**Kick-off memo: wall rendering machine**

Plastering contractors are short of people who can strike off a sprayed wall. They and the hire firms want a hand-pushed machine that levels and smooths mortar a separate pump has just sprayed. We will sell 300 a year through builders' merchants. Works cost must stay below €3,500.

**Work**
- Finish at least 1.0 m of width in one upward pass, to 2.9 m above the floor, in 12 s or less.
- Leave the wall plumb within 4 mm over 2 m, on floors up to 2° out of level either way.
- Carry 25 kg of surplus mortar. Expect the wall to push back with 160 N and the mortar to drag with up to 200 N, sometimes all at one end.

**Site**
- Pass a clear doorway 800 mm wide and 2,000 mm high. Parts may come off by hand.
- Take up no more than 1.25 m of floor length at work.
- Weigh no more than 150 kg. Where there is no lift, a crew of four carries it upstairs in a few loads, without tools.
- Expect wet mortar, grit, rough slabs and hose-splashed floors.

**Power and safety**
- 220 V, 50 Hz single phase from a 16 A IEC 60309 site lead, 1,300 W at most.
- Electrical cabinet to IP54. Guard openings to ISO 13857.
- One stop button halts every drive. Nothing may drop or roll away when the mains fails.

**Means**
We are a general machinery builder with machining, sheet and tube work, welding, paint, and mechanical and electrical assembly. Regular suppliers cover castings, forgings, mouldings, extrusions, gears, springs, plating, circuit boards and catalogue drives.

Please come back with a layout, the sums behind it and an honest list of what it doesn't meet.

**Design reasoning**

Axes: x toward the wall from the front axle, y along the wall, z up from the floor.

## What the wall and the mortar ask

**1. Load cases.** Three cases govern.
- *Tipping toward the wall:* 25 kg at x = 363 mm gives 25 × 9.81 × 0.363 = 89 N m about the front axle.
- *Push at full height:* 160 N at 3.26 m.
- *Mortar on one half of the blade, drag at that end:* 245 N × 0.3 m + 200 N × 0.6 m = 194 N m of roll.

## Getting 2.9 m of reach through a 2.0 m door

**2. A telescope.** A one-piece mast for 2.9 m doesn't pass the door. A folding mast puts a rail joint in the blade's path, and the joint would print on the wall. I use a fixed mast, a sliding stage 1,800 mm long and a carriage on the stage. The carriage travels 1,650 mm and the stage 1,400 mm, so the edge goes from 213 to 3,263 mm.

**3. One rope, two travels.** A second hoist on the stage would add weight aloft and a moving cable. Instead, one 5 mm rope runs from the drum over a sheave on the mast, under one at the stage's foot, over one at its head and down to the carriage. The pulls on the stage's two sheaves cancel, so the carriage rises first. At the stage's head it lands on buffers and takes the stage along. No latch is needed, and one motor serves the cost aim.

**4. Hoist size.** Stage, carriage, blade and mortar are an estimated 65 kg, or 640 N, and drag makes it 840 N. A 750 W, 1,400 rpm motor through a 25:1 worm reducer on a 100 mm drum gives π × 100 × 56 / 60 = 293 mm/s. At 60 % efficiency the pull is 750 × 0.6 / 0.293 = 1,500 N. A clutch set to 82 N m slips at 82 / 0.05 = 1,640 N if the blade catches. The motor's spring brake holds the load without mains. A stroke winds 9.7 turns; with three dead turns that fits the 14 grooves.

**5. Guides.** Profile rails with wiped ball blocks suit grit better than open rollers. The stage runs in four size 15 blocks at two levels, 260 mm apart. The wall's push loads each upper block with 160 × (1,521 / 260 + 0.5) / 2 = 510 N. The carriage has one long size 20 block a side.

## Plumb on a floor that isn't

**6. Tilt the mast, not the cart.** Four levelling legs would need four drives, each for (173 + 25) × 9.81 / 2 = 970 N when the weight is on the front pair. Tilting the mast needs two. A folded steel yoke pitches on a cross shaft at z = 1,040, and the mast rolls on a pin in the yoke. Both have 5° each way.

| Axis | Needed | Given |
|---|---|---|
| Pitch, head toward the wall | 245 × 0.486 + 200 × 0.595 + 160 for the mast's own weight (estimated) = 400 N m | 1,500 × 0.725 m = 1,090 N m |
| Pitch, head back | 160 × 2.22 m = 355 N m | the same |
| Roll | 194 N m | 1,500 × 0.79 m = 1,185 N m |

Strokes follow from 2 × 725 × sin 5° = 126 mm and 2 × 790 × sin 5° = 138 mm; I take 130 and 140. The screws are self-locking. An inclinometer at the mast's head closes both loops, so it also sees most of the mast's bending.

**7. Roll bearing.** The pin alone would rock. Two acetal pads, 620 mm above and 690 mm below it, take the push, and two keepers in curved slots, 655 mm above and below, take the pull.

## Standing still and standing up

**8. Four wheels, one rocking axle.** The wheelbase is 550 mm. The rear beam rocks 1.5° each way, 6 mm at each caster, so all wheels bear on a rough slab. Stops then bring back the full track. The beam is a solid 50 x 60 bar of about 9 kg: its weight gives 9.3 × 9.81 × 0.514 = 47 N m against tipping, and a hollow one would lose most of that.

**9. Brakes.** Holding 160 N on a floor that falls 2° away from the wall takes (160 + 198 × 9.81 × sin 2°) × 0.1 / 2 = 11 N m at each front wheel. A 750 N self-locking actuator presses a lined rod on each front tread; at a friction of 0.5 that is 37.5 N m. Parking screws in the casters need no mains.

## Coming apart by hand

**10. Three loads.** The cross shaft's bushes drop into vees in the cart's ears, under two hooks with catch pins. Cones gather the mast from 10 mm aside. One ring-handled pin frees the pitch actuator, four clevis pins free the blade, and one lever connector carries all the mast's wiring. Two grips stand on a bar at the hoist.

## Materials and making for 300 a year

**11. Laser, brake and weld for most pieces.** Press tools or castings would not pay back at this volume. Sheets are designed as flat outlines with plain folds, and skirts curve one way only.
- *Cart:* S235 tubes and plates, with DC01 covers of 1.52 mm and a control panel of 1.9 mm.
- *Stage:* one 6063 extrusion. 540 m a year carries a die, and a welded channel would warp. The four rail seats are extruded 0.4 mm proud and milled in one setting.
- *Back plate:* 6.35 mm aluminium, about 6 kg where steel would be 18, ahead of the axle.
- *Blade:* stainless 304, 1,200 mm wide, for wet mortar, with end walls of 1.52 mm welded into its trough.
- *Carriage beam and arms:* S355, for a blade that catches at one end.
- *Pins, drum and bushes:* turned. Shims of 0.3 to 1.21 mm take up welded and folded widths, so those needn't be machined.

**12. Bought.** Motor, reducer, actuators, rails, bearings, wheels, rope, switchgear, sensors and connectors.

## Wiring that fails to a stop

**13. Contactors, not an inverter.** Two interlocked contactors reverse the capacitor motor at lower cost; the price is a single speed. The up and down coils are fed through stop button, joystick and end switches, so a hung processor can't keep the hoist running. Stop also cuts the actuators. Run-on after a switch is 293 × (0.045 + 0.02) = 19 mm; the switches trip 45 and 28 mm early.

**14. Cables.** One trunk cable loops from the deck to the yoke's connector, with slack for pitch. Nothing electrical rides on stage or blade.

## Assembly
1. Weld and coat the cart; fit brakes, wheels and skirts.
2. Build the casters into the rear beam and put it on its pin; pin the pitch actuator to the rear tube.
3. Fit electrical plate, panel and door.
4. Weld the yoke; fit hoist, pads and connector.
5. Build the mast, put it on the roll pin, set the keepers and fit the roll actuator.
6. Slide in the stage; add foot, carriage, rope and head.
7. Put cones, bushes and circlips on the cross shaft; lower the mast into the ears, latch, pin and plug in.
8. Pin on the blade, zero the sensors and run a loaded stroke.

For service, the cabinet opens by a lift-off door, and the rope's drum end is under one screw beside the reducer.

## Check against the brief

| Target | Verdict |
|---|---|
| 1.0 m width | Met: 1.2 m |
| 2.9 m height | Met: 3.24 m, as the top switch stops the blade 45 − 19 = 26 mm short of its full travel |
| 12 s pass | Met: 3,050 / 293 = 10.4 s |
| Plumb, 4 mm in 2 m | To be tested; the sensor's 0.02° is 0.7 mm. The stage's bending above the mast's head, which the sensor doesn't see, comes on top and has to be worked out first |
| Floor 2° out | Range met, 5°; stability missed under full drag, otherwise to be tested |
| 25 kg, 160 N, 200 N | Drives sufficient by the sums above; tipping under full drag has no reserve; to be tested. At about 1.9 kg a litre, 25 kg is 13 litres, and the trough holds 10 up to its lip, so with open ends the heap would fall off. Its end walls rise 30 mm above the edge; whether they keep a heap that lies all at one end is to be tested |
| Doorway | Met with the blade off: 1,931 high, 730 wide with both casters turned out |
| 1.25 m length | Met: 1.12 m on a level floor, 1.15 m on one that falls 2° toward the wall |
| 150 kg | Probably missed: the estimate is 173 kg; to be weighed. Covers, grips and brake springs will add to it, and no cheap change saves 23 kg: does the buyer accept the weight in three loads? |
| Carried by four | Missed: the mast load is an estimated 94 kg, with only two grips. It needs two more, so placed that each person takes about 94 / 4 = 23.5 kg, and a pin that locks stage and carriage, which otherwise slide out when the head hangs low. The present two stand near the load's middle, so the places of all four, and of the pin, have to be worked out; then to be tested |
| 1,300 W | About 1,250 W: motor 220 × 5 = 1,100, actuators and supply the rest; to be tested. The inlet matches the 16 A IEC 60309 lead |
| IP54 | To be tested; gaskets and glands throughout. For splashed floors, the IP rating of the inlet, and of the motor, actuators, sensors, connector and distribution box outside the cabinet, is still to be specified |
| ISO 13857 | Missed. The guard's rope slot complies, 10 mm wide and 82 mm from the nip, and the hoist plate is closed in front of the drum, which a hand would otherwise reach from the wall side through the windows in mast and yoke when the stage is up. But beside the reducer a finger gets in over the drum's flange, through a gap of 20 mm, and the upper sheaves are open. Both need covers, which have to be worked out: the rope swings at the mast's sheave as the mast rolls, and the carriage's beam rises round the stage's |
| Stop; mains failure | Stop: met by circuit. Mains failure: spring brake and self-locking screws hold blade, mast and applied wheel brakes. Missed if the wheel brakes are off: then only the hand-set parking screws hold the cart. Springs that the actuators' screws can't block must press the front brakes on, hard enough to hold (173 + 25) × 9.81 × sin 2° = 68 N on a sloping floor but too softly to tip a rolling cart, and a hand lever on the cart release them for pushing. Both limits need a test |
| €3,500 | Not costed: suppliers' prices and our own shop hours have to be added up before release. Served by one hoist, contactors and laser-cut parts |

**Weak spots**
- Tipping toward the wall is the tightest limit: an estimated 3.4° with 25 kg at full height. The controller therefore lifts only with the mast plumb and the cart leaning less than 2.5° toward the wall. The front wheels have about 120 mm to the lowered blade, so moving them forward is the first remedy. Full drag adds 200 × 0.472 = 94 N m, about all the reserve that 25 kg leaves on a level floor (an estimated 94 N m), so on a slope only the wall's push then keeps the cart from tipping. That move must be made: a 2° floor leaves 94 × (1 − 2 / 3.4) = 39 N m against the drag's 94. How far has to be worked out, since the blade swings toward the wheels in pitch and the braked wheels lose load. None of the changes asked for here is in the model yet, and every one of them holds up its release.
- At full height the wall's push moves 160 × 3.26 / 0.55 = 950 N from front to rear wheels. Grip of the braked front wheels on a wet floor needs a test.
- The lowest 220 mm or so, and about 70 mm under a ceiling, stay handwork; the buyer has yet to be asked about both strips.
- The sheaves are only 15 rope diameters across, so the rope is a wearing part. If it breaks, the blade drops: the controller must therefore count the strokes, and at their limit refuse to lift until the rope is replaced; that function has still to be added. An endurance test in wet mortar and grit must still set that limit. By the manual, the crew must look for broken wires, kinks and rust before each day's first lift.

design.py (build123d, millimetres) builds the pieces and their assembly, and ends with product, the parts list, where each made piece names the folder of its shop programs. Its other words: bodies: what moves as one, the first standing still; joins: how the copies of a body hold; joints: a tree, each at 0 in the pose drawn; stops: copies that meet at the end of a range; loops: pins that close a linkage; couples: gears, screws, belts and cables; rolls: how it runs on the floor; springs: their two ends; cables: drawn only; order: each copy with the way it comes from, and how far; show: about six seconds of the product at work; along: threaded on before the wire is fixed; carries: the load of its use; yearly: how many are made in a year; spec: the ratings, loads, sizes and flows of such a product; drives: what moves each axis; tools: tool points with their payload; unit: two parts of one bought reducer or screw. Part 1 of 5:

FILE: design.py
"""Wall rendering machine: a cart, a yoke that pitches in its ears, a mast that rolls on the yoke, a sliding stage, a carriage and a blade.

x points at the wall from the front axle, y runs along the wall, z is up. Of a pair, copy 1 is the right one (-y).
"""
import math
from functools import cache

from build123d import *


# ---------------------------------------------------------------- stock
T_COVER, T_PANEL, T_SIDE, T_YOKE, T_PLATE, T_BACK, T_SADDLE, T_HOOK, T_GUIDE = 1.52, 1.9, 1.9, 3.42, 4.76, 6.35, 9.53, 15.88, 19.05
S355_BEND = {T_YOKE: 6.5, T_PLATE: 9}  # inside radius for each gauge
TUBE, TUBE_WALL, VENT = 40, 2, 4
CLEAR = {3: 3.4, 4: 4.5, 5: 5.5, 6: 6.6, 8: 9, 10: 11, 12: 12.5}
PITCHES = {3: 0.5, 4: 0.7, 5: 0.8, 6: 1, 8: 1.25, 10: 1.5, 12: 1.75, 16: 2}
CLINCH_HOLE = {4: 5.4, 5: 6.4, 6: 8.7}
STANDOFF_HOLE = {3: 4.2, 5: 7.1}
HEAD_ROOM = {4: 8, 6: 11}
CLIP_WIRE = {6: 1.2, 8: 1.6, 10: 2}
SUNK = 0.1  # a countersunk head lies this far under the face
SHIM = 1  # a pack of shims, made up at assembly
T_SHIM = 0.61  # the middle one of a set from 0.3 to 1.21, picked at assembly to the measured widths

# ---------------------------------------------------------------- cart
INNER = 230
HALF = INNER + T_SIDE
FRAME_Z = 245
FRAME_TOP, FRAME_MID = FRAME_Z + TUBE, FRAME_Z + TUBE / 2
REAR_X, REAR_LEAN, DECK_Z, DECK_SLOPE, DECK_END = -476, 11, 840, 19, -167
REAR_TUBE_X, POST_X, POST_DEPTH, POST_TOP, POST_Y = -448, -135, 60, 968, INNER - TUBE / 2
NOTCH_PLAY = 0.7  # round the front tube, a box section to EN 10219
RAIL_LENGTH = (POST_X - POST_DEPTH / 2) - (REAR_TUBE_X + TUBE / 2)
PIVOT_X, PIVOT_Z, PIVOT_D, PIVOT_BUSH = -123, 1040, 25, 32
EAR_TOP, EAR_REAR, EAR_FRONT, NECK_Z, NECK_REAR, NECK_FRONT = 1073, -176, -66, 1016, -152, -86
SADDLE_Y, SADDLE_LIP, SADDLE_PLAY = INNER - TUBE - T_SADDLE, 8, 0.4
GATHER, CONE_D, CONE_LENGTH, BUSH_LENGTH, SHAFT_GROOVE = 10, 66, 12, 20, (23.9, 1.3)  # the mast may come down so far aside; groove DIN 471
SHOULDER, SHOULDER_Z = (-343, 886), 860
HAND_SLOT = [(-292, 886, 3), (-267, 857, 3), (-155, 912, 3), (-168, 966, 3)]
HANDLE, HANDLE_WALL, HANDLE_LENGTH = 25, 1.5, 216
LATCH_PIVOT, LATCH_CATCH, LATCH_PLAY, CATCH_HOLE = (-110, 997), (-119, 1063), 0.8, 6.2
GROMMET_AT, GROMMET_HOLE = (-290, 308), 12
INLET_AT, INLET_ANGLE, INLET_AXIS, COUPLER_END = (-275, 748), 217, 38, 166
INLET_SCREWS, INLET_WIRE = [(x, y) for x in (-30, 28) for y in (-37, 37)], (15, 0)

# ---------------------------------------------------------------- skirts
SKIRT_X, SKIRT_TAIL, SKIRT_KNEE, SKIRT_OUT, SKIRT_PLAN_R = -24, -468, -281, 116, 600
SKIRT_R, SKIRT_CENTRE, SKIRT_FLANGE = 900, (-90, -524), 22
SKIRT_HEM = [(-480, 272), (-445, 247, 25), (-295, 266, 400), (-190, 248, 300), (-38, 193, 12), (-20, 212)]
SKIRT_SCREWS = (88, 99, 110)  # degrees round the centre of the top's curve

# ---------------------------------------------------------------- wheels, brakes, casters
WHEEL_R, WHEEL_WIDTH, RIM_R, HUB_LENGTH, FORK_GAP, SPOKES = 100, 50, 68, 56, 62, 5
FORK_Y = 258  # forks are welded on a gauge that is 0.3 over their gap, and the axle bolt draws them up
WHEEL_Y = FORK_Y + T_PLATE + FORK_GAP / 2
BRAKE_ANGLE, BRAKE_GAP, BRAKE_SQUEEZE, BRAKE_STROKE, BRAKE_SHUT, BRAKE_EYE = 52, 3, 3, 10, 125, 160  # the rest of the stroke takes up wear
BRAKE_ANCHOR = BRAKE_EYE + BRAKE_SHUT
LINING, SHOE_D, BRAKE_ROD_D, BRAKE_GUIDE_R, BRAKE_BUSH = 6, 44, 22, 122, 25
SHOE_R = WHEEL_R + BRAKE_GAP + LINING
FORK_BACK, FORK_WEB = -56, (134, 250)
CASTER_X, CASTER_Y, TRAIL, CROWN_Z, SUSPENSION = -514, 228, 36, 214, 8
HOUSING_D, HOUSING_LENGTH, HOUSING_Z = 60, 74, CROWN_Z + SUSPENSION
NECK_D, NECK_LENGTH, STEM_D, THRUST, SPRING_FITTED, SPRING_FREE, SPRING_D, SPRING_WIRE, SPRING_COILS = 40, 26, 20, 4, 40, 48.5, 35, 5, 3
SPRING_Z, KINGPIN_SHOULDER = CROWN_Z + NECK_LENGTH + THRUST, HOUSING_Z + HOUSING_LENGTH + 2
CASTER_STUD, PARKING_TRAVEL, PARKING_OFF, PARKING_LENGTH = (-8, 160), 3, 7.5, 15
BEAM, BEAM_HEIGHT, BEAM_HALF = 50, 60, 210
ROCK, AXLE_PIN_D, AXLE_BUSH, AXLE_STEM, AXLE_PLAY, AXLE_STOP_Y, AXLE_STOP_WIDTH = 1.5, 22, 25, 18, 0.3, 150, 50
BEAM_SPACER = (REAR_TUBE_X - TUBE / 2) - (CASTER_X + BEAM / 2)

# ---------------------------------------------------------------- cabinet: u to the operator's right, v up the face, w out of it
FLOOR_Z, CABINET_DEPTH, BULKHEAD_TOP, FLANGE_Z = 345, 120, 585, 850
DOOR_HALF, DOOR_V, DOORWAY_HALF, DOORWAY_V, DOOR_GAP, DOOR_GASKET = 197, (88, 565), 180, (115, 545), 4.3, 6.35
DOOR_FRAME_HALF, DOOR_FRAME_V, DOOR_SEAL_IN, DOOR_SEAL_WIDTH = 165, (125, 475), 4, 12
HINGE_U, HINGE_W, HINGE_V, LOCK_AT = -215, 7, (170, 485), (155, 495)
PANEL_HALF, PANEL_V, HATCH_HALF, HATCH_V, PANEL_GAP, PANEL_GASKET = 195, (8, 198), 175, (28, 178), 3.2, 5
PANEL_SPACER, PANEL_WASHER = 8, 0.8
PANEL_SCREWS = [(u, v) for u in (-185, 0, 185) for v in (18, 188)]
PANEL_TOP = PANEL_GAP + T_PANEL
SEAL, SEAL_FITTED = 1, 0.8  # under the bezels and the inlet
BEZEL = PANEL_TOP + SEAL_FITTED
DISPLAY_V, DISPLAY_CUT, DISPLAY_STUDS = 103, (190, 132), [(u, v) for u in (-104, 104) for v in (-55, 55)]
STOP_AT, JOYSTICK_AT, BUTTONS_AT, BUTTON_HOLE = (150, 65), (-150, 65), [(150, 140), (-150, 140)], 22.5
TRUNK_Y, TRUNK_Z, GLANDS_AT = 115, 880, [(195, 165), (-195, 165), (195, 215)]
PLATE_HALF, PLATE_V, PLATE_POSTS = 165, (140, 540), [(u, v) for u in (-152, 152) for v in (153, 527)]
PLATE_W = -CABINET_DEPTH - T_COVER + 10
PLATE_TOP = PLATE_W + T_COVER
EARTH_AT, DOOR_EARTH_AT = (-195, 300), (-115, 280)
SUPPLY_AT, SUPPLY_SCREWS = (-10, 220), [(u, v) for u in (-75, 75) for v in (-25, 25)]
DIN_V, DIN_HALF, DIN_SCREW_U = 350, 155, 147
BREAKER_U, CONTACTORS_U, OVERLOAD_U, TERMINALS_U = 120, (75, 29, -24), -70, -118
CONTACTOR_WIDTH, CART_LEVEL_AT = 45, (-134, 475)
BOARD_AT, BOARD_SIZE, BOARD_T, BOARD_HOLES = (0, 482), (200, 90), 1.6, [(u, v) for u in (-95, 0, 95) for v in (-40, 40)]
BOARD_W, BOARD_CORNER, BOARD_HOLE = PLATE_W + 10, 3, 3.2
BOARD_PLUGS = {"supply": (80, -33), "pitch": (56, -33), "right brake": (37, -33), "left brake": (18, -33), "roll": (-18, -33), "coils": (-42, -33), "mast": (-73, -33),
               "stop": (78, 33), "buttons": (52, 33), "display": (22, 33), "joystick": (-30, 33)}

# ---------------------------------------------------------------- yoke and hoist
MAST_X, PAD = 28, 5
WEB_X = MAST_X - PAD
WEB_BACK = WEB_X - T_YOKE
YOKE_HALF, YOKE_EDGE, YOKE_TOP, YOKE_KNEE, YOKE_HEEL, YOKE_BOTTOM = 95, -12, 1735, 1318, 930, 292
NOSE_R = 27  # so that the gusset clears the press brake's ram
GUSSET_HOLES, GUSSET_HOLE_D = [(-50, 1105), (-50, 1027)], 44
CONE_FACE = SADDLE_Y - 0.2
SHAFT_D, SHAFT_SHOULDER, SHAFT_HALF, SHAFT_CLIP = 30, CONE_FACE - CONE_LENGTH - SHIM, INNER - GATHER, CONE_FACE + BUSH_LENGTH + 0.2
TILT, REST_TILT, SLOT_TILT = 5, 5.1, 5.5  # the working range, where both actuators' end switches trip, and where the keepers' slots end
KEEPER_R, KEEPER_D, KEEPER_WASHER, PADS_Z, PAD_SIZE, PAD_SCREW_Y = 655, 16, 3, (350, 1660), (150, 22), 55
WEB_WINDOWS, WINDOW_HALF, YOKE_GROMMET = [(430, 620), (660, 810), (902, 978)], 55, (1, 1400)
ACTUATOR_SHUT, PITCH_STROKE, ROLL_STROKE, EYE, LUG_GAP, PIN_EYE = 250, 130, 140, 19.6, 20.4, 10.1
PITCH_MID, ROLL_MID = ACTUATOR_SHUT + PITCH_STROKE / 2, ACTUATOR_SHUT + ROLL_STROKE / 2
PITCH_Z, LUG_HEIGHT = 315, 40
PITCH_EYE_X = WEB_BACK - LUG_HEIGHT
PITCH_ANCHOR_X = PITCH_EYE_X - PITCH_MID
ROLL_Z, ROLL_EYE_Y, ROLL_FACE_X, ROLL_BOSS = 250, -110, 0, 12
ROLL_ANCHOR_Y, ROLL_X = ROLL_EYE_Y + ROLL_MID, ROLL_FACE_X - 10
HOIST_Z, HOIST_FACE, REDUCER_Y, REDUCER_FOOT, WORM_OFFSET, REDUCER_FLANGE, REDUCER_HALF, RATIO = 735, YOKE_EDGE - T_BACK, 81, 72, 63, 95, 56, 25
HOIST_X = HOIST_FACE - REDUCER_FOOT
REDUCER_SCREWS = [(y, z) for y in (-42.5, 42.5) for z in (-50, 50)]
MOTOR_BOLTS = [(50 * math.cos(math.radians(a)), 50 * math.sin(math.radians(a))) for a in (45, 135, 225, 315)]  # IEC 80 B14
ROPE_D, DRUM_R, DRUM_Y, DRUM_LENGTH, DRUM_FLANGE_R, DRUM_FLANGE, DRUM_RECESS = 5, 50, 22, 92, 62, 4, 42
GROOVE_LEAD, GROOVE_DEPTH, GROOVE_FLOOR, GROOVE_ANGLE, GROOVE_RELIEF, GROOVE_START, GROOVE_TURNS, DEAD_TURNS = 5.5, 1.9, 2.9, 60, 7, 8, 14, 3
CHEEK_Y, CHEEK_SCREW, RING_SCREW, ENCODER_SEAT, DRUM_SHAFT_END = -78, 37.5, 22.5, -111, -131
ENCODER_BORE, ENCODER_COLLAR, ENCODER_SET, ENCODER_SCREW = 12, 29, 33, 48
GUARD_R, GUARD_TOP, GUARD_FOOT, GUARD_SCREWS = 66, 82, HOIST_Z - 90, [(y, HOIST_Z - 80) for y in (-60, 0)]
ROPE_SLOT = (-42, -32, -66, 8)
SHAFT_BORE, KEY_WIDTH, KEY_FLOOR, KEY_TOP = 25, 8, 8.5, 15.8  # DIN 6885 8 x 7
DRUM_KEY, REDUCER_KEY = (-46, 40), (REDUCER_Y, 70)  # middle along y, and length
ROPE_HOLE_Z, ROPE_SCREW_R, ROPE_SCREW_GAP = GROOVE_START - 0.5, 41.5, 1.75  # the screw flattens the rope by 1
GRIP_Y, GRIP_D, GRIP_LENGTH, GRIP_TOP, BAR_HEIGHT = 195, 22, 232, 878, 50
GRIP_X, BAR_SCREWS = HOIST_FACE + GRIP_D / 2, [(y, GRIP_TOP - BAR_HEIGHT / 2 + z) for y in (-80, 80) for z in (-15, 15)]
CONNECTOR_AT, CONNECTOR_SCREWS, CONNECTOR_BASE = (59, 1535), [(y, z) for y in (-22.5, 22.5) for z in (-55, 55)], 51  # size 16 B
JUNCTION_AT, SLACK_AT, BOX_SCREWS, YOKE_EARTH_AT = (50, 1215), (-27, 1175), [(0, -38), (0, 38)], (75, 1400)

# ---------------------------------------------------------------- mast, stage, carriage
MAST_HALF, BACK_Z = 132, (130, 1920)
BACK_FRONT = MAST_X + T_BACK
BACK_WINDOWS, BACK_WINDOW_HALF = [*WEB_WINDOWS[:2], (1110, 1635)], 62  # the middle one lets a key to the reducer's screws
STAGE_REAR, STAGE_FRONT, STAGE_WALL, STAGE_WEB, STAGE_Z, STAGE_TOP = 37, 122, 6, 4, 125, 1925
STAGE_IN, STAGE_INSIDE = MAST_HALF - STAGE_WALL, STAGE_FRONT - STAGE_WEB
BRACKET_Y = STAGE_IN - T_SHIM  # the welded head and foot go into the stage with room, and have shims at their screws
EXTENSION, LIFT, BUFFER = 1400, 1650, 15
GUIDE_LENGTH, GUIDE_HOLES = 1780, [20 + 60 * k for k in range(30)]  # profile rails to ISO 12090, holes at 60
OUTER_RAIL_X, RAIL_SEAT, OUTER_BLOCK_Z, OUTER_PATTERN = 93, MAST_HALF + 3.5, 171, [(a, b) for a in (-16, 16) for b in (-25, 25)]
INNER_RAIL_X, INNER_RAIL_Z, INNER_BLOCKS_Z, INNER_PATTERN = 62, 135, (1610, 1870), [(a, b) for a in (-13, 13) for b in (-13, 13)]
INNER_SEAT, SEAT_STOCK = STAGE_IN - 1, 0.4  # the four rail seats are extruded that much proud, and milled in one setting
MAST_TUBE, MAST_WALL, MAST_TUBE_LENGTH, MAST_TUBE_TOP = (70, 30), 1.5, 1770, STAGE_TOP - BUFFER - T_PLATE
MAST_TUBE_X, MAST_TUBE_Y, MAST_TUBE_Z = BACK_FRONT + MAST_TUBE[0] / 2, INNER_SEAT - 28 - T_SHIM - MAST_TUBE[1] / 2, MAST_TUBE_TOP - MAST_TUBE_LENGTH
TUBE_FRONT, TUBE_SIDE = BACK_FRONT + MAST_TUBE[0], MAST_TUBE_Y + MAST_TUBE[1] / 2
MAST_BOLTS_Z = [*range(200, 2000, 200), 1885]
STOP_X, STOP_Y, STOP_Z, BUFFER_X, BUFFER_Y = 90, 110, STAGE_Z + EXTENSION + BUFFER, 143, 90
ROLL_SCREWS = [(32 * math.cos(math.radians(a)), 32 * math.sin(math.radians(a))) for a in (45, 135, 225, 315)]
STUD_SCREWS = [(16 * math.cos(math.radians(a)), 16 * math.sin(math.radians(a))) for a in (0, 120, 240)]
ROLL_PILOT, ROLL_BEARING, ROLL_PLAY = 44, 20, 0.5
SHEAVE_R, SHEAVE_RIM, SHEAVE_WIDTH, SHEAVE_SLOT, PIN_FLAT, PIN_SCREW, PIN_HALF = 37, 42, 18, 22, 5, 20, 27
SHEAVE_GROOVE, SHEAVE_FLARE, SHEAVE_BEARING, CLIP_GROOVE = 3, 45, 11, (37, 1.6)  # bearing 6202, circlip DIN 472 35 x 1.5
MAST_SHEAVE = (BACK_FRONT + PIN_FLAT, -24, 1790)
HEAD_SHEAVE = (STAGE_INSIDE - PIN_FLAT, SHEAVE_R, 1881)
FOOT_SHEAVE = (HEAD_SHEAVE[0] - SHEAVE_R, MAST_SHEAVE[1] + SHEAVE_R, 170)
FOOT_WEB_X, ROPE_X = 110.5, HEAD_SHEAVE[0] + SHEAVE_R
HEAD_SCREWS, FOOT_SCREWS = [(110, 1846), (110, 1910)], [(77, 302), (77, 335), (110, 302), (110, 358)]
STRIKER_SCREWS = [(47, z) for z in (151, 184, 302, 335)]
FLAG_X, TOP_SWITCH, FOOT_SWITCH, LEVEL_AT, LEVEL_SCREW_Y = 38.5, (-112, 1765), (152, 160), (30, 1865), 24
FOOT_FLAG_X = 53  # so far forward that it passes the side plate and the skirt at full pitch and roll
TOP_LEAD, FOOT_LEAD, FLAG_OVER = 45, 28, 13  # the hoist runs on for 19 after a switch trips: 25 ms for the contactor, 20 for the brake and 40 of braking
ARM_Y, ARM_REAR, ARM_TOP, ARM_FOOT = RAIL_SEAT + 30, 67, 206, 122
ARM_BELLY = [(200, ARM_FOOT, 20), (228, 106, 20), (320, 112, 60), (390, STAGE_Z, 10)]  # under the pan
CROSS_Y = ARM_Y - T_SHIM
CROSS_X, CROSS_Z, CROSS_SCREWS = (127, 174), (STAGE_Z + BUFFER, STAGE_TOP - BUFFER - LIFT), [(145, 163), (145, 196)]
CROSS_BEND = S355_BEND[T_YOKE]
ANCHOR_GAP, ANCHOR_HEIGHT = 32, 70

# ---------------------------------------------------------------- blade
BLADE_WIDTH, BLADE_Z, EDGE_X, EDGE_Z, BLADE_BEND, BEVEL = 1200, 150, 472, 213, 2, 30
TROUGH, LIP_ANGLE, LIP_LENGTH, RAMP_ANGLE = (224, 363), 118, 60, 55
LEDGE_Z = EDGE_Z - T_COVER
LEDGE_X = TROUGH[1] + (LEDGE_Z - BLADE_Z) / math.tan(math.radians(RAMP_ANGLE))
NOSE_X, NOSE_Z = EDGE_X - 1, 190
WEDGE_PLAY, ARM_HOLE, ARM_SLOT, WEDGE_HOLE = 1.5, 8.6, 11, 8.2  # the wedges are welded inside a gauge of this width, and may stand 2.5 closer together
WEDGE_Y, RIB_Y, BLADE_PINS = ARM_Y + T_PLATE + WEDGE_PLAY, 420, [(265, 137), (396, 160)]
END_RISE, END_BACK = 30, 15  # the trough's end walls rise so far above the edge, and stand so far back from it

UP, DOWN, FRONT, BACK, LEFT, RIGHT = (0, 0, 1), (0, 0, -1), (1, 0, 0), (-1, 0, 0), (0, 1, 0), (0, -1, 0)
SIDES = (-1, 1)
ON_BASE = (Align.CENTER, Align.CENTER, Align.MIN)


# ================================================================ sketches and places
def polar(length, angle, start=(0, 0)):
    return start[0] + length * math.cos(math.radians(angle)), start[1] + length * math.sin(math.radians(angle))


def outline(points):
    """A closed sketch through (x, y) corners; a third number rounds that corner."""
    with BuildSketch() as sketch:
        Polygon(*[p[:2] for p in points], align=None)
        for x, y, radius in (p for p in points if len(p) > 2):
            fillet(sketch.vertices().sort_by_distance((x, y, 0))[0], radius)
    return sketch.sketch


def strip(points, t, r):
    """The section of a folded sheet that lies to the left of points, with inside radius r, or a corner's own."""
    path = [Vector(*p[:2]) for p in points]
    ways = [(b - a).normalized() for a, b in zip(path, path[1:])]
    near, far = [], []
    for k, p in enumerate(path):
        before, after = ways[max(k - 1, 0)], ways[min(k, len(ways) - 1)]
        q = p + Vector(0, 0, 1).cross(before + after) * (t / (1 + before.dot(after)))
        inside, turn = (*points[k], r)[2], before.cross(after).Z
        near.append((p.X, p.Y, inside + t * (turn > 0)) if 0 < k < len(ways) else (p.X, p.Y))
        far.append((q.X, q.Y, inside + t * (turn < 0)) if 0 < k < len(ways) else (q.X, q.Y))
    return outline(near + far[::-1])


def panel(x0, x1, y0, y1, r):
    return outline([(x0, y0, r), (x1, y0, r), (x1, y1, r), (x0, y1, r)])


def box_section(w, h, wall=TUBE_WALL):
    with BuildSketch() as sketch:
        RectangleRounded(w, h, 2 * wall)
        RectangleRounded(w - 2 * wall, h - 2 * wall, wall, mode=Mode.SUBTRACT)
    return sketch.sketch


def half_section(profile):
    """The (radius, z) profile of a round piece."""
    return Plane.XZ * outline(profile)


def hexagon(flats, z=0):
    with BuildSketch(Plane.XY.offset(z)) as sketch:
        RegularPolygon(flats / 2, 6, major_radius=False)
    return sketch.sketch


def side(y, x=0, z=0):
    """A flat piece drawn in side view, on the -y side of y."""
    return Location(Plane((x, y, z), x_dir=FRONT, z_dir=RIGHT))


def across(x, y=0, z=0):
    """A flat piece drawn in y and z, on the +x side of x."""
    return Location(Plane((x, y, z), x_dir=LEFT, z_dir=FRONT))


def behind(x, y, z):
    """A unit that stands on the -x side of x."""
    return Location(Plane((x, y, z), x_dir=RIGHT, z_dir=BACK))


def pair(y, t, x=0, z=0):
    """The right and the left copy of a flat piece whose inner face is y from the middle."""
    return [side(-y, x, z), side(y + t, x, z)]


def at(point, way):
    """A round piece whose z points that way."""
    return Location(Plane(point, x_dir=FRONT if abs(way[0]) < 0.5 else LEFT, z_dir=way))


def outward(y, spots):
    """Places on both sides, y from the middle, that point away from it."""
    return [at((x, s * y, z), (0, s, 0)) for s in SIDES for x, z in spots]


def inward(y, spots):
    return [at((x, s * y, z), (0, -s, 0)) for s in SIDES for x, z in spots]


def rear_x(z):
    return REAR_X + (z - FRAME_Z) * math.tan(math.radians(REAR_LEAN))


def deck_z(x):
    return DECK_Z + (x - rear_x(DECK_Z)) * math.tan(math.radians(DECK_SLOPE))


def brake_point(r, s=0):
    """From the front axle, r along the brake rod and s above it."""
    return polar(s, 90 - BRAKE_ANGLE, polar(r, 180 - BRAKE_ANGLE))


def pitched(x, z, angle):
    """Where a point of the yoke lies when the mast's head leans so far toward the wall."""
    return polar(z - PIVOT_Z, 90 - angle, polar(x - PIVOT_X, -angle, (PIVOT_X, PIVOT_Z)))


def sunk_d(d):
    return 2.24 * d + 2 * SUNK  # ISO 10642


FLIP = Rot(180, 0, 0)
REAR = Location(Plane((REAR_X, 0, FRAME_Z), x_dir=RIGHT, z_dir=(-math.cos(math.radians(REAR_LEAN)), 0, math.sin(math.radians(REAR_LEAN)))))
DECK = Location(Plane((rear_x(DECK_Z), 0, DECK_Z), x_dir=RIGHT, z_dir=(-math.sin(math.radians(DECK_SLOPE)), 0, math.cos(math.radians(DECK_SLOPE)))))
INLET = Pos(*INLET_AT) * Rot(0, 0, INLET_ANGLE)
HANDLE_ANGLE = math.degrees(math.atan2(NECK_Z - SHOULDER[1], NECK_REAR - SHOULDER[0]))
PORT_PLUG = 14
JUNCTION_PORTS = {"feed": at((-9, 30, 17), LEFT), "level": at((13, 30, 8), LEFT), "slack": at((22, 6, 13), FRONT), "top": at((22, 22, 10), FRONT),
                  "encoder": at((16, -30, 14), RIGHT), "foot": at((-16, -30, 8), RIGHT), "roll": at((-16, -30, 22), RIGHT)}
SKIRT_HOLES = [polar(SKIRT_R - SKIRT_FLANGE / 2, a, SKIRT_CENTRE) for a in SKIRT_SCREWS]


# ================================================================ cart frame
def make_rear_tube():
    with BuildPart() as tube:
        extrude(box_section(TUBE, TUBE), amount=INNER, both=True)
        with Locations(at((-TUBE / 2, 0, 0), BACK)):
            Hole(AXLE_STEM / 2)
    return tube.part


def make_front_tube():
    with BuildPart() as tube:
        extrude(box_section(POST_DEPTH, TUBE), amount=FORK_Y, both=True)
        with Locations(at((0, -TUBE / 2, 0), RIGHT)):
            Hole(VENT / 2, depth=2 * TUBE_WALL)
    return tube.part


def make_side_rail():
    with BuildPart() as tube:
        extrude(box_section(TUBE, TUBE), amount=RAIL_LENGTH)
        with Locations(at((0, -TUBE / 2, RAIL_LENGTH / 2), RIGHT)):
            Hole(VENT / 2, depth=2 * TUBE_WALL)
    return tube.part


def make_post():
    with BuildPart() as tube:
        extrude(box_section(POST_DEPTH, TUBE), amount=POST_TOP - FRAME_TOP)
        with Locations(at((-POST_DEPTH / 2, 0, 15), BACK)):
            Hole(VENT / 2, depth=2 * TUBE_WALL)
    return tube.part


def make_post_cap():
    with BuildPart() as cap:
        extrude(panel(-POST_DEPTH / 2, POST_DEPTH / 2, -TUBE / 2, TUBE / 2, 2 * TUBE_WALL), amount=T_SIDE)
    return cap.part


@cache
def make_left_side_plate():
    with BuildPart() as plate:
        extrude(outline([(REAR_X, FRAME_Z, 4), (SKIRT_X, FRAME_Z, 6), (SKIRT_X, 377), (NECK_FRONT, NECK_Z, 4), (EAR_FRONT, EAR_TOP, 4), (EAR_REAR, EAR_TOP, 4),
                         (NECK_REAR, NECK_Z, 3), (*SHOULDER, 12), (rear_x(SHOULDER_Z), SHOULDER_Z, 20)]), amount=T_SIDE)
        extrude(outline(HAND_SLOT), amount=T_SIDE, mode=Mode.SUBTRACT)
        extrude(panel(POST_X - POST_DEPTH / 2 - NOTCH_PLAY, POST_X + POST_DEPTH / 2 + NOTCH_PLAY, FRAME_Z - 10, FRAME_TOP + NOTCH_PLAY, 2 * TUBE_WALL), amount=T_SIDE, mode=Mode.SUBTRACT)
        with Locations(LATCH_PIVOT, *SKIRT_HOLES):
            Hole(CLEAR[6] / 2)
        with Locations(LATCH_CATCH):
            Hole(CATCH_HOLE / 2)
        with Locations(GROMMET_AT):
            Hole(GROMMET_HOLE / 2)
    return plate.part


def make_right_side_plate():
    with BuildPart() as plate:
        add(make_left_side_plate())
        with Locations(*[INLET * Pos(*spot) for spot in INLET_SCREWS]):
            Hole(CLINCH_HOLE[4] / 2)
        with Locations(INLET * Pos(*INLET_WIRE)):
            Hole(12)
    return plate.part


def make_saddle():
    """The ear's inner plate: the pivot bush drops into its slot, and lies without play in the vee."""
    seat, apex = (PIVOT_BUSH + SADDLE_PLAY) / 2, PIVOT_Z - PIVOT_BUSH / math.sqrt(2)
    with BuildPart() as saddle:
        extrude(outline([(POST_X - 24, POST_TOP - 45, 4), (POST_X + 24, POST_TOP - 45, 4), (NECK_FRONT, NECK_Z, 6), (NECK_FRONT + 8, PIVOT_Z + SADDLE_LIP, 5), (PIVOT_X + seat + 5, PIVOT_Z + SADDLE_LIP),
                         (PIVOT_X + seat, PIVOT_Z), (PIVOT_X + seat, apex + seat), (PIVOT_X, apex, 6), (PIVOT_X - seat, apex + seat), (PIVOT_X - seat, EAR_TOP - 18), (PIVOT_X - seat - GATHER, EAR_TOP),
                         (EAR_REAR, EAR_TOP, 5), (POST_X - 24, NECK_Z, 6)]), amount=T_SADDLE)
    return saddle.part


def make_mast_rest():
    """The yoke's foot lands on it as the pitch actuator comes home; the pitch pin is then free of load."""
    low, high = (pitched(YOKE_EDGE, YOKE_BOTTOM + z, REST_TILT) for z in (4, 26))
    with BuildPart() as rest:
        extrude(outline([(POST_X - 20, FRAME_TOP), (POST_X + POST_DEPTH / 2 - 4, FRAME_TOP), (*low, 2), (*high, 2), (POST_X + 20, high[1], 15)]), amount=T_BACK)
    return rest.part


def make_ear_web():
    with BuildPart() as web:
        extrude(strip([(EAR_REAR + 4.5, EAR_TOP - 4), (NECK_REAR, NECK_Z + 4), (NECK_REAR, POST_TOP + T_SIDE)], T_SIDE, T_SIDE), amount=TUBE)
    return web.part


def make_handle():
    """Its origin is the middle of the mitred end, which meets the ear."""
    with BuildPart() as handle:
        extrude(Plane.XY.offset(-HANDLE_LENGTH) * box_section(HANDLE, HANDLE, HANDLE_WALL), amount=HANDLE_LENGTH + HANDLE)
        split(bisect_by=Plane.XY.rotated((HANDLE_ANGLE, 0, 0)), keep=Keep.BOTTOM)
    return handle.part


def make_latch_hook():
    """With its catch pin out it swings forward, off the cross shaft."""
    throat = PIVOT_D / 2 + LATCH_PLAY
    with BuildPart() as hook:
        extrude(outline([(LATCH_PIVOT[0] - 12, LATCH_PIVOT[1] - 12, 10), (LATCH_PIVOT[0] + 16, LATCH_PIVOT[1] - 12, 10), (NECK_FRONT - 4, EAR_TOP - 1, 8), (PIVOT_X - 18, EAR_TOP - 1, 5),
                         (PIVOT_X - 18, PIVOT_Z + throat, 3), (PIVOT_X, PIVOT_Z + throat), (PIVOT_X + 4, PIVOT_Z - throat)]), amount=T_HOOK)
        with Locations((PIVOT_X, PIVOT_Z)):
            Hole(throat)
        with Locations(LATCH_PIVOT):
            Hole(CLEAR[6] / 2)
        with Locations(LATCH_CATCH):
            Hole(CATCH_HOLE / 2)
    return hook.part


def make_anchor_lug():
    """Holds the pitch actuator's rear eye."""
    face = REAR_TUBE_X + TUBE / 2
    with BuildPart() as lug:
        extrude(outline([(face, FRAME_Z + 5), (face + 20, FRAME_Z + 5, 5), (PITCH_ANCHOR_X + 12, PITCH_Z - 14, 10), (PITCH_ANCHOR_X + 12, PITCH_Z + 13, 11),
                         (face, PITCH_Z + 13, 10), (REAR_TUBE_X - 10, FRAME_TOP), (face, FRAME_TOP)]), amount=T_PLATE)
        with Locations((PITCH_ANCHOR_X, PITCH_Z)):
            Hole(PIN_EYE / 2)
    return lug.part


# ================================================================ cabinet
def make_shell():
    """Rear wall and deck in one."""
    with BuildPart() as shell:
        extrude(Plane.XZ * strip([(DECK_END, FLANGE_Z - 3), (DECK_END, deck_z(DECK_END)), (rear_x(DECK_Z), DECK_Z), (rear_x(FRAME_TOP), FRAME_TOP)], T_COVER, 2), amount=INNER, both=True)
        extrude(REAR * panel(-DOORWAY_HALF, DOORWAY_HALF, *DOORWAY_V, 10), amount=3, both=True, mode=Mode.SUBTRACT)
        extrude(DECK * panel(-HATCH_HALF, HATCH_HALF, *HATCH_V, 6), amount=3, both=True, mode=Mode.SUBTRACT)
        with Locations(*[DECK * Pos(*spot) for spot in PANEL_SCREWS]):
            Hole(CLINCH_HOLE[4] / 2, depth=3)
        with Locations(at((DECK_END, TRUNK_Y, TRUNK_Z), FRONT)):
            Hole(10.25, depth=3)
    return shell.part


def make_bulkhead():
    """Floor and front wall of the electrical compartment."""
    knee = (REAR * Pos(0, BULKHEAD_TOP, -CABINET_DEPTH)).position
    slant = 1 / math.cos(math.radians(REAR_LEAN))
    with BuildPart() as wall:
        extrude(Plane.XZ * strip([(DECK_END - T_COVER - 1.1, FLANGE_Z), (knee.X, knee.Z), (rear_x(FLOOR_Z) + CABINET_DEPTH * slant, FLOOR_Z), (rear_x(FLOOR_Z) + T_COVER * slant, FLOOR_Z)], T_COVER, 2),
                amount=INNER, both=True)
        for spots, d in ((PLATE_POSTS, STANDOFF_HOLE[5]), (GLANDS_AT, 16.5), ([EARTH_AT], 6)):
            with Locations(*[REAR * Pos(*spot, -CABINET_DEPTH) for spot in spots]):
                Hole(d / 2, depth=3)
    return wall.part


def make_deck_cheek():
    """Shuts the cabinet where the hand slot reaches under the deck."""
    front, rear = DECK_END - 6, HAND_SLOT[0][0] - 14
    under = [(x, deck_z(x) - T_COVER / math.cos(math.radians(DECK_SLOPE))) for x in (front, rear)]
    with BuildPart() as cheek:
        extrude(outline([*under, (rear, HAND_SLOT[1][1] - 15, 5), (HAND_SLOT[1][0], HAND_SLOT[1][1] - 15, 10), (front, under[0][1] - 14, 5)]), amount=T_COVER)
    return cheek.part


def make_door():
    with BuildPart() as door:
        extrude(panel(-DOOR_HALF, DOOR_HALF, *DOOR_V, 8), amount=T_COVER)
        with Locations(LOCK_AT):
            Hole(9.6)
        with Locations(DOOR_EARTH_AT):
            Hole(3)
    return door.part


def make_door_stile():
    """Stiles and rails make the door stiff enough for one lock to press the gasket all round."""
    with BuildPart() as tube:  # the jig gives the frame 1 of twist, so that the corner under the lock meets first
        extrude(box_section(HANDLE, HANDLE, HANDLE_WALL), amount=DOOR_FRAME_V[1] - DOOR_FRAME_V[0])
    return tube.part


def make_door_rail():
    with BuildPart() as tube:
        extrude(box_section(HANDLE, HANDLE, HANDLE_WALL), amount=DOOR_FRAME_HALF - HANDLE, both=True)
        with Locations(at((0, -HANDLE / 2, 0), RIGHT)):
            Hole(VENT / 2, depth=2 * HANDLE_WALL)
    return tube.part


def make_door_gasket():
    with BuildPart() as gasket:
        for beyond, mode in ((DOOR_SEAL_IN + DOOR_SEAL_WIDTH, Mode.ADD), (DOOR_SEAL_IN, Mode.SUBTRACT)):
            extrude(panel(-DOORWAY_HALF - beyond, DOORWAY_HALF + beyond, DOORWAY_V[0] - beyond, DOORWAY_V[1] + beyond, 10 + beyond), amount=DOOR_GASKET, mode=mode)
    return gasket.part


def make_control_panel():
    with BuildPart() as plate:
        extrude(panel(-PANEL_HALF, PANEL_HALF, *PANEL_V, 8), amount=T_PANEL)
        extrude(Pos(0, DISPLAY_V) * panel(-DISPLAY_CUT[0] / 2 - 1, DISPLAY_CUT[0] / 2 + 1, -DISPLAY_CUT[1] / 2 - 1, DISPLAY_CUT[1] / 2 + 1, 2), amount=T_PANEL, mode=Mode.SUBTRACT)
        with Locations(*PANEL_SCREWS, *[(u, DISPLAY_V + v) for u, v in DISPLAY_STUDS]):
            Hole(CLEAR[4] / 2)
        with Locations(STOP_AT, JOYSTICK_AT, *BUTTONS_AT):
            Hole(BUTTON_HOLE / 2)  # IEC 60947-5-1, 22 mm
    return plate.part


def make_panel_gasket():
    with BuildPart() as gasket:
        extrude(panel(-PANEL_HALF + 1, PANEL_HALF - 1, PANEL_V[0] + 1, PANEL_V[1] - 1, 7), amount=PANEL_GASKET)
        extrude(panel(-HATCH_HALF - 1, HATCH_HALF + 1, HATCH_V[0] - 1, HATCH_V[1] + 1, 6), amount=PANEL_GASKET, mode=Mode.SUBTRACT)
        with Locations(*PANEL_SCREWS):
            Hole(PANEL_SPACER / 2)
    return gasket.part


def make_electrical_plate():
    with BuildPart() as plate:
        extrude(panel(-PLATE_HALF, PLATE_HALF, *PLATE_V, 5), amount=T_COVER)
        with Locations(*PLATE_POSTS):
            Hole(CLEAR[5] / 2)
        with Locations(*[(SUPPLY_AT[0] + u, SUPPLY_AT[1] + v) for u, v in SUPPLY_SCREWS]):
            Hole(CLEAR[4] / 2)
        with Locations(*[(s * DIN_SCREW_U, DIN_V) for s in SIDES], *[(CART_LEVEL_AT[0], CART_LEVEL_AT[1] + s * LEVEL_SCREW_Y) for s in SIDES]):
            Hole(CLINCH_HOLE[4] / 2)
        with Locations(*[(BOARD_AT[0] + u, BOARD_AT[1] + v) for u, v in BOARD_HOLES]):
            Hole(STANDOFF_HOLE[3] / 2)
    return plate.part


def make_controller_board():
    w, h = BOARD_SIZE
    with BuildPart() as board:
        extrude(panel(-w / 2, w / 2, -h / 2, h / 2, BOARD_CORNER), amount=BOARD_T)
        with Locations(*BOARD_HOLES):
            Hole(BOARD_HOLE / 2)
    return board.part


# ================================================================ skirts: y = 0 is the side plate's outer face
def skirt_plan():
    """What the skin encloses, seen from above."""
    return outline([(SKIRT_TAIL, 0), (SKIRT_X - T_COVER, 0), (SKIRT_X - T_COVER, SKIRT_OUT, 4), (SKIRT_KNEE, SKIRT_OUT, SKIRT_PLAN_R)])


def skirt_side():
    """Between the hem and the curve of the top, seen from the side."""
    with BuildSketch() as sketch:
        add(outline([*SKIRT_HEM, (SKIRT_HEM[-1][0], 400), (SKIRT_HEM[0][0], 400)]))
        with Locations(SKIRT_CENTRE):
            Circle(SKIRT_R, mode=Mode.INTERSECT)
    return sketch.sketch


@cache
def skirt_room():
    with BuildPart() as room:
        extrude(skirt_plan(), amount=400)
        extrude(Plane.XZ * skirt_side(), amount=2 * SKIRT_OUT, both=True, mode=Mode.INTERSECT)
    return room.part


@cache
def make_left_skirt_skin():
    walls = [face for face in skirt_room().faces() if abs(face.normal_at().Z) < 0.01 and face.normal_at().Y > -0.5]
    with BuildPart() as skin:
        add(Solid.thicken(Shell(walls), T_COVER))
    return skin.part


@cache
def make_left_skirt_top():
    with BuildPart() as top:
        thicken(max(skirt_room().faces(), key=lambda face: face.normal_at().Z), amount=T_COVER)
    return top.part


def make_right_skirt_skin():
    with BuildPart() as skin:
        add(make_left_skirt_skin().mirror(Plane.XZ))
    return skin.part


def make_right_skirt_top():
    with BuildPart() as top:
        add(make_left_skirt_top().mirror(Plane.XZ))
    return top.part


def make_skirt_flange():
    with BuildPart() as flange:
        with BuildSketch():
            with Locations(SKIRT_CENTRE):
                Circle(SKIRT_R)
                Circle(SKIRT_R - SKIRT_FLANGE, mode=Mode.SUBTRACT)
            Polygon(SKIRT_CENTRE, polar(2 * SKIRT_R, SKIRT_SCREWS[0] - 1.5, SKIRT_CENTRE), polar(2 * SKIRT_R, SKIRT_SCREWS[-1] + 2, SKIRT_CENTRE), align=None, mode=Mode.INTERSECT)
        extrude(amount=T_PLATE)
        with Locations(*SKIRT_HOLES):
            Hole(3)
    return flange.part


# ================================================================ front forks and brakes: the origin is the axle
def make_fork_cheek():
    nose = polar(22 / math.sin(math.radians(12)), -48)
    with BuildPart() as cheek:
        extrude(outline([(*nose, 22), (*polar(345, 120, nose), 30), (*brake_point(BRAKE_ANCHOR + 14, 14), 12), (*brake_point(BRAKE_ANCHOR + 14, -14), 12), (*brake_point(FORK_WEB[1] + 4, FORK_BACK), 10),
                         (*brake_point(FORK_WEB[0] - 6, FORK_BACK), 4), (*polar(228, 144, nose), 3)]), amount=T_PLATE)
        Hole(CLEAR[12] / 2)
        with Locations(brake_point(BRAKE_ANCHOR)):
            Hole(CLEAR[6] / 2)
    return cheek.part


def make_fork_web():
    with BuildPart() as web:
        extrude(panel(-FORK_GAP / 2, FORK_GAP / 2, *FORK_WEB, 1), amount=T_PLATE)
    return web.part


def make_brake_guide():
    with BuildPart() as guide:
        extrude(panel(-FORK_GAP / 2, FORK_GAP / 2, -27, 27, 2), amount=T_GUIDE)
        Hole(BRAKE_BUSH / 2)
    return guide.part


def make_brake_rod():
    r, length = BRAKE_ROD_D / 2 - 0.02, BRAKE_EYE - SHOE_R + 9
    with BuildPart() as rod:
        revolve(half_section([(0, 0), (SHOE_D / 2 - 0.5, 0), (SHOE_D / 2, 0.5), (SHOE_D / 2, 5), (r, 5), (r, length - 1), (r - 1, length), (8.25, length), (8.25, length - 20), (0, length - 20)]), Axis.Z)
        with Locations(at((0, 0, BRAKE_EYE - SHOE_R), LEFT)):
            Hole(3)
    return rod.part


def make_brake_lining():
    with BuildPart() as lining:
        Cylinder(SHOE_D / 2 - 1, LINING, align=ON_BASE)
    return lining.part


def make_brake_spacer():
    with BuildPart() as spacer:
        Cylinder(6, (FORK_GAP - EYE) / 2, align=ON_BASE)
        Hole(4)
    return spacer.part


def make_axle_bush():
    """Goes into a 6204 from each side; z = 0 bears on the fork."""
    collar = (FORK_GAP - HUB_LENGTH) / 2
    with BuildPart() as bush:
        revolve(half_section([(6.25, 0), (13.5, 0), (14, 0.5), (14, collar), (10.005, collar), (10.005, FORK_GAP / 2 - 0.8), (9.2, FORK_GAP / 2), (6.25, FORK_GAP / 2)]), Axis.Z)
    return bush.part


# ================================================================ rear beam and casters
def make_rear_beam():
    """A solid bar, whose weight stands against the loaded blade's; it rocks on one pin, so that all four wheels bear on a rough floor."""
    with BuildPart() as beam:
        Box(2 * BEAM_HALF, BEAM, BEAM_HEIGHT)
        with Locations(*[(s * CASTER_Y, 0) for s in SIDES]):
            Hole(HOUSING_D / 2)
        with Locations(at((0, 0, 0), RIGHT)):
            Hole(AXLE_BUSH / 2)
    return beam.part


def make_axle_pin():
    """z = 0 bears on the rear tube, and its stem goes through both walls."""
    stem, r, end = AXLE_STEM / 2 - 0.05, AXLE_PIN_D / 2 - 0.02, BEAM_SPACER + BEAM + AXLE_PLAY
    with BuildPart() as pin:
        revolve(half_section([(0, -TUBE - 1), (stem - 1, -TUBE - 1), (stem, -TUBE), (stem, 0), (16, 0), (16, BEAM_SPACER), (r, BEAM_SPACER), (r, end - 1), (r - 1, end),
                              (4, end), (4, end - 19), (3.4, end - 19), (3.4, end - 23), (0, end - 23)]), Axis.Z)
    return pin.part


def make_axle_stop():
    """Reaches from the beam under the rear tube."""
    w = AXLE_STOP_WIDTH / 2
    with BuildPart() as stop:
        extrude(outline([(0, -w), (BEAM_SPACER + 14, -w, 3), (BEAM_SPACER + 14, w, 3), (0, w)]), amount=-T_PLATE)
    return stop.part


def make_spring_housing():
    r, seat, roof = HOUSING_D / 2, NECK_D / 2 + 2, SPRING_Z + SPRING_FITTED - HOUSING_Z
    with BuildPart() as housing:
        revolve(half_section([(seat + 0.5, 0), (r - 1, 0), (r, 1), (r, HOUSING_LENGTH - 1.5), (r - 1.5, HOUSING_LENGTH), (13.5, HOUSING_LENGTH), (13, HOUSING_LENGTH - 0.5), (13, roof),
                              (seat - 1.5, roof), (seat - 1.5, 16), (seat, 16), (seat, 0.5)]), Axis.Z)
    return housing.part


def make_kingpin():
    """z = 0 stands on the crown."""
    neck, stem, shoulder = NECK_D / 2 - 0.02, STEM_D / 2 - 0.02, KINGPIN_SHOULDER - CROWN_Z + 0.1
    with BuildPart() as pin:
        revolve(half_section([(0, -T_PLATE), (11.5, -T_PLATE), (12, 0.5 - T_PLATE), (12, 0), (neck, 0), (neck, NECK_LENGTH - 1), (neck - 1, NECK_LENGTH), (stem, NECK_LENGTH), (stem, shoulder - 0.3), (stem - 0.3, shoulder),
                              (8, shoulder), (8, shoulder + 23.5), (6.5, shoulder + 25), (0, shoulder + 25)]), Axis.Z)
    return pin.part


def make_caster_cheek():
    """x = 0 is the swivel's axis."""
    with BuildPart() as cheek:
        extrude(outline([(80, CROWN_Z, 2), (-72, CROWN_Z, 8), (-95, 190, 10), (-91, 90, 20), (-78, 52, 14), (-26, 52, 14), (-12, 76, 20), (2, 142, 10), (12, 165, 8)]), amount=T_PLATE)
        extrude(panel(-70, -28, 127, 170, 8), amount=T_PLATE, mode=Mode.SUBTRACT)
        with Locations((-TRAIL, WHEEL_R)):
            Hole(CLEAR[12] / 2)
        with Locations(CASTER_STUD):
            Hole(5)  # tapped for the parking screw, which goes in the outer cheek
    return cheek.part


def make_caster_crown():
    with BuildPart() as crown:
        extrude(panel(-68, 66, -FORK_GAP / 2, FORK_GAP / 2, 1), amount=T_PLATE)
        Hole(12.15)
    return crown.part


def make_caster_spring():
    """Its preload of 670 N keeps the caster on its stop through a pass; it gives only to a knock."""
    with BuildPart() as spring:
        Cylinder(SPRING_D / 2, SPRING_FITTED, align=ON_BASE)
        Hole(SPRING_D / 2 - SPRING_WIRE)
    return spring.part


# ================================================================ yoke
def make_yoke():
    """The channel whose gussets hang on the cross shaft."""
    upper, lower = polar(NOSE_R, 152, (PIVOT_X, PIVOT_Z)), polar(NOSE_R, 232, (PIVOT_X, PIVOT_Z))
    with BuildPart() as yoke:
        extrude(Plane.XY.offset(YOKE_BOTTOM) * strip([(PIVOT_X - 40, -YOKE_HALF), (WEB_X, -YOKE_HALF), (WEB_X, YOKE_HALF), (PIVOT_X - 40, YOKE_HALF)], T_YOKE, 4), amount=YOKE_TOP - YOKE_BOTTOM)
        with BuildSketch(Plane.XZ):
            add(outline([(YOKE_EDGE, YOKE_BOTTOM), (MAST_X, YOKE_BOTTOM), (MAST_X, YOKE_TOP), (YOKE_EDGE, YOKE_TOP, 3), (YOKE_EDGE, YOKE_KNEE, 60), upper, lower, (YOKE_EDGE, YOKE_HEEL, 30)]))
            with Locations((PIVOT_X, PIVOT_Z)):
                Circle(NOSE_R)
                Circle(SHAFT_D / 2 + 0.15, mode=Mode.SUBTRACT)
            with Locations(*GUSSET_HOLES):
                Circle(GUSSET_HOLE_D / 2, mode=Mode.SUBTRACT)
        extrude(amount=YOKE_HALF + 1, both=True, mode=Mode.INTERSECT)
        with BuildSketch(Plane.YZ.offset(WEB_BACK - 1)):
            for z0, z1 in WEB_WINDOWS:
                add(panel(-WINDOW_HALF, WINDOW_HALF, z0, z1, 12))
            for middle in (90, 270):
                add(keeper_slot(middle))
            with Locations((0, PIVOT_Z)):
                Circle(PIVOT_D / 2 + 0.1)
            with Locations(*[(s * PAD_SCREW_Y, z) for s in SIDES for z in PADS_Z], *[(y + a, z + b) for y, z in (JUNCTION_AT, SLACK_AT) for a, b in BOX_SCREWS]):
                Circle(2)
            with Locations(*[(CONNECTOR_AT[0] + a, CONNECTOR_AT[1] + b) for a, b in CONNECTOR_SCREWS]):
                Circle(2.5)
            with Locations(YOKE_EARTH_AT):
                Circle(3)
        extrude(amount=T_YOKE + 2, mode=Mode.SUBTRACT)
        with Locations(at((YOKE_GROMMET[0], -YOKE_HALF, YOKE_GROMMET[1]), RIGHT)):
            Hole(GROMMET_HOLE / 2, depth=2 * T_YOKE)
    return yoke.part

def keeper_slot(middle):
    with BuildSketch() as slot:
        SlotArc(Edge.make_circle(KEEPER_R, Plane.XY.shift_origin((0, PIVOT_Z, 0)), middle - SLOT_TILT, middle + SLOT_TILT), KEEPER_D + 1)
    return slot.sketch


def make_cross_shaft():
    r, journal, floor, beyond = SHAFT_D / 2, PIVOT_D / 2 - 0.02, SHAFT_GROOVE[0] / 2, SHAFT_CLIP + SHAFT_GROOVE[1]
    end = [(r, SHAFT_SHOULDER - 0.5), (r - 0.5, SHAFT_SHOULDER), (journal, SHAFT_SHOULDER), (journal, SHAFT_CLIP), (floor, SHAFT_CLIP), (floor, beyond), (journal, beyond),
           (journal, SHAFT_HALF - 1), (journal - 1, SHAFT_HALF), (0, SHAFT_HALF)]
    with BuildPart() as shaft:
        revolve(half_section([(a, -b) for a, b in end[::-1]] + end), Axis.Z)
    return shaft.part


def make_guide_cone():
    """Slides down the saddle's edge and draws the mast to the middle; its small face then takes the side thrust."""
    bore, r = PIVOT_D / 2 + 0.1, CONE_D / 2
    with BuildPart() as cone:
        revolve(half_section([(bore, 0), (r, 0), (r, CONE_LENGTH - GATHER), (PIVOT_BUSH / 2 + 3, CONE_LENGTH), (bore + 0.5, CONE_LENGTH), (bore, CONE_LENGTH - 0.5)]), Axis.Z)
    return cone.part


def make_roll_pin():
    """z = 0 bears on the back of the yoke's web."""
    r, length = PIVOT_D / 2 - 0.02, MAST_X + ROLL_BEARING + ROLL_PLAY - WEB_BACK
    with BuildPart() as pin:
        revolve(half_section([(0, -8), (24, -8), (25, -7), (25, 0), (r, 0), (r, length - 1), (r - 1, length), (4, length), (4, length - 19), (3.4, length - 19), (3.4, length - 23), (0, length - 23)]), Axis.Z)
    return pin.part


def make_end_washer():
    with BuildPart() as washer:
        Cylinder(20, T_PLATE, align=ON_BASE)
        Hole(CLEAR[8] / 2)
    return washer.part


def make_pitch_lug():
    """The origin is the pin."""
    with BuildPart() as lug:
        extrude(outline([(LUG_HEIGHT, -19), (LUG_HEIGHT, 19), (-12, 12, 10), (-12, -12, 10)]), amount=T_PLATE)
        Hole(PIN_EYE / 2)
    return lug.part


def make_roll_arm():
    with BuildPart() as arm:
        extrude(outline([(YOKE_HALF, YOKE_BOTTOM + 4), (ROLL_ANCHOR_Y - 10, ROLL_Z - 14, 10), (ROLL_ANCHOR_Y + 13, ROLL_Z - 14, 11), (ROLL_ANCHOR_Y + 13, ROLL_Z + 25, 20), (YOKE_HALF, YOKE_BOTTOM + 84)]), amount=T_BACK)
        with Locations((ROLL_ANCHOR_Y, ROLL_Z)):
            Hole(CLEAR[8] / 2)
    return arm.part


def make_roll_boss():
    with BuildPart() as boss:
        revolve(half_section([(4, 0), (10, 0), (10, ROLL_BOSS - 0.5), (9.5, ROLL_BOSS), (4, ROLL_BOSS)]), Axis.Z)
    return boss.part


def make_wear_pad():
    w, h = PAD_SIZE
    with BuildPart() as pad:
        extrude(panel(-w / 2, w / 2, -h / 2, h / 2, 4), amount=PAD)
        with Locations(*[(s * PAD_SCREW_Y, 0, PAD) for s in SIDES]):
            CounterSinkHole(CLEAR[4] / 2, sunk_d(4) / 2 + 0.5, counter_sink_angle=90)
    return pad.part


def make_keeper():
    """z = 0 bears on the shims that set its play of 0.1."""
    neck = PAD + T_YOKE + KEEPER_WASHER + 0.1 - SHIM
    with BuildPart() as keeper:
        revolve(half_section([(3, 0), (KEEPER_D / 2 - 0.5, 0), (KEEPER_D / 2, 0.5), (KEEPER_D / 2, neck), (18, neck), (18, neck + 3.5), (17.5, neck + 4), (3, neck + 4)]), Axis.Z)
    return keeper.part


def make_keeper_washer():
    with BuildPart() as washer:
        Cylinder(18, KEEPER_WASHER, align=ON_BASE)
        Hole(KEEPER_D / 2 + 0.15)
    return washer.part


def make_carrying_bar():
    """Holds the grips a gloved hand's width clear of hoist and mast."""
    half = GRIP_Y + GRIP_D / 2
    with BuildPart() as bar:
        extrude(panel(-half, half, GRIP_TOP - BAR_HEIGHT, GRIP_TOP, 4), amount=T_BACK)
        with Locations(*BAR_SCREWS):
            Hole(CLEAR[6] / 2)
    return bar.part
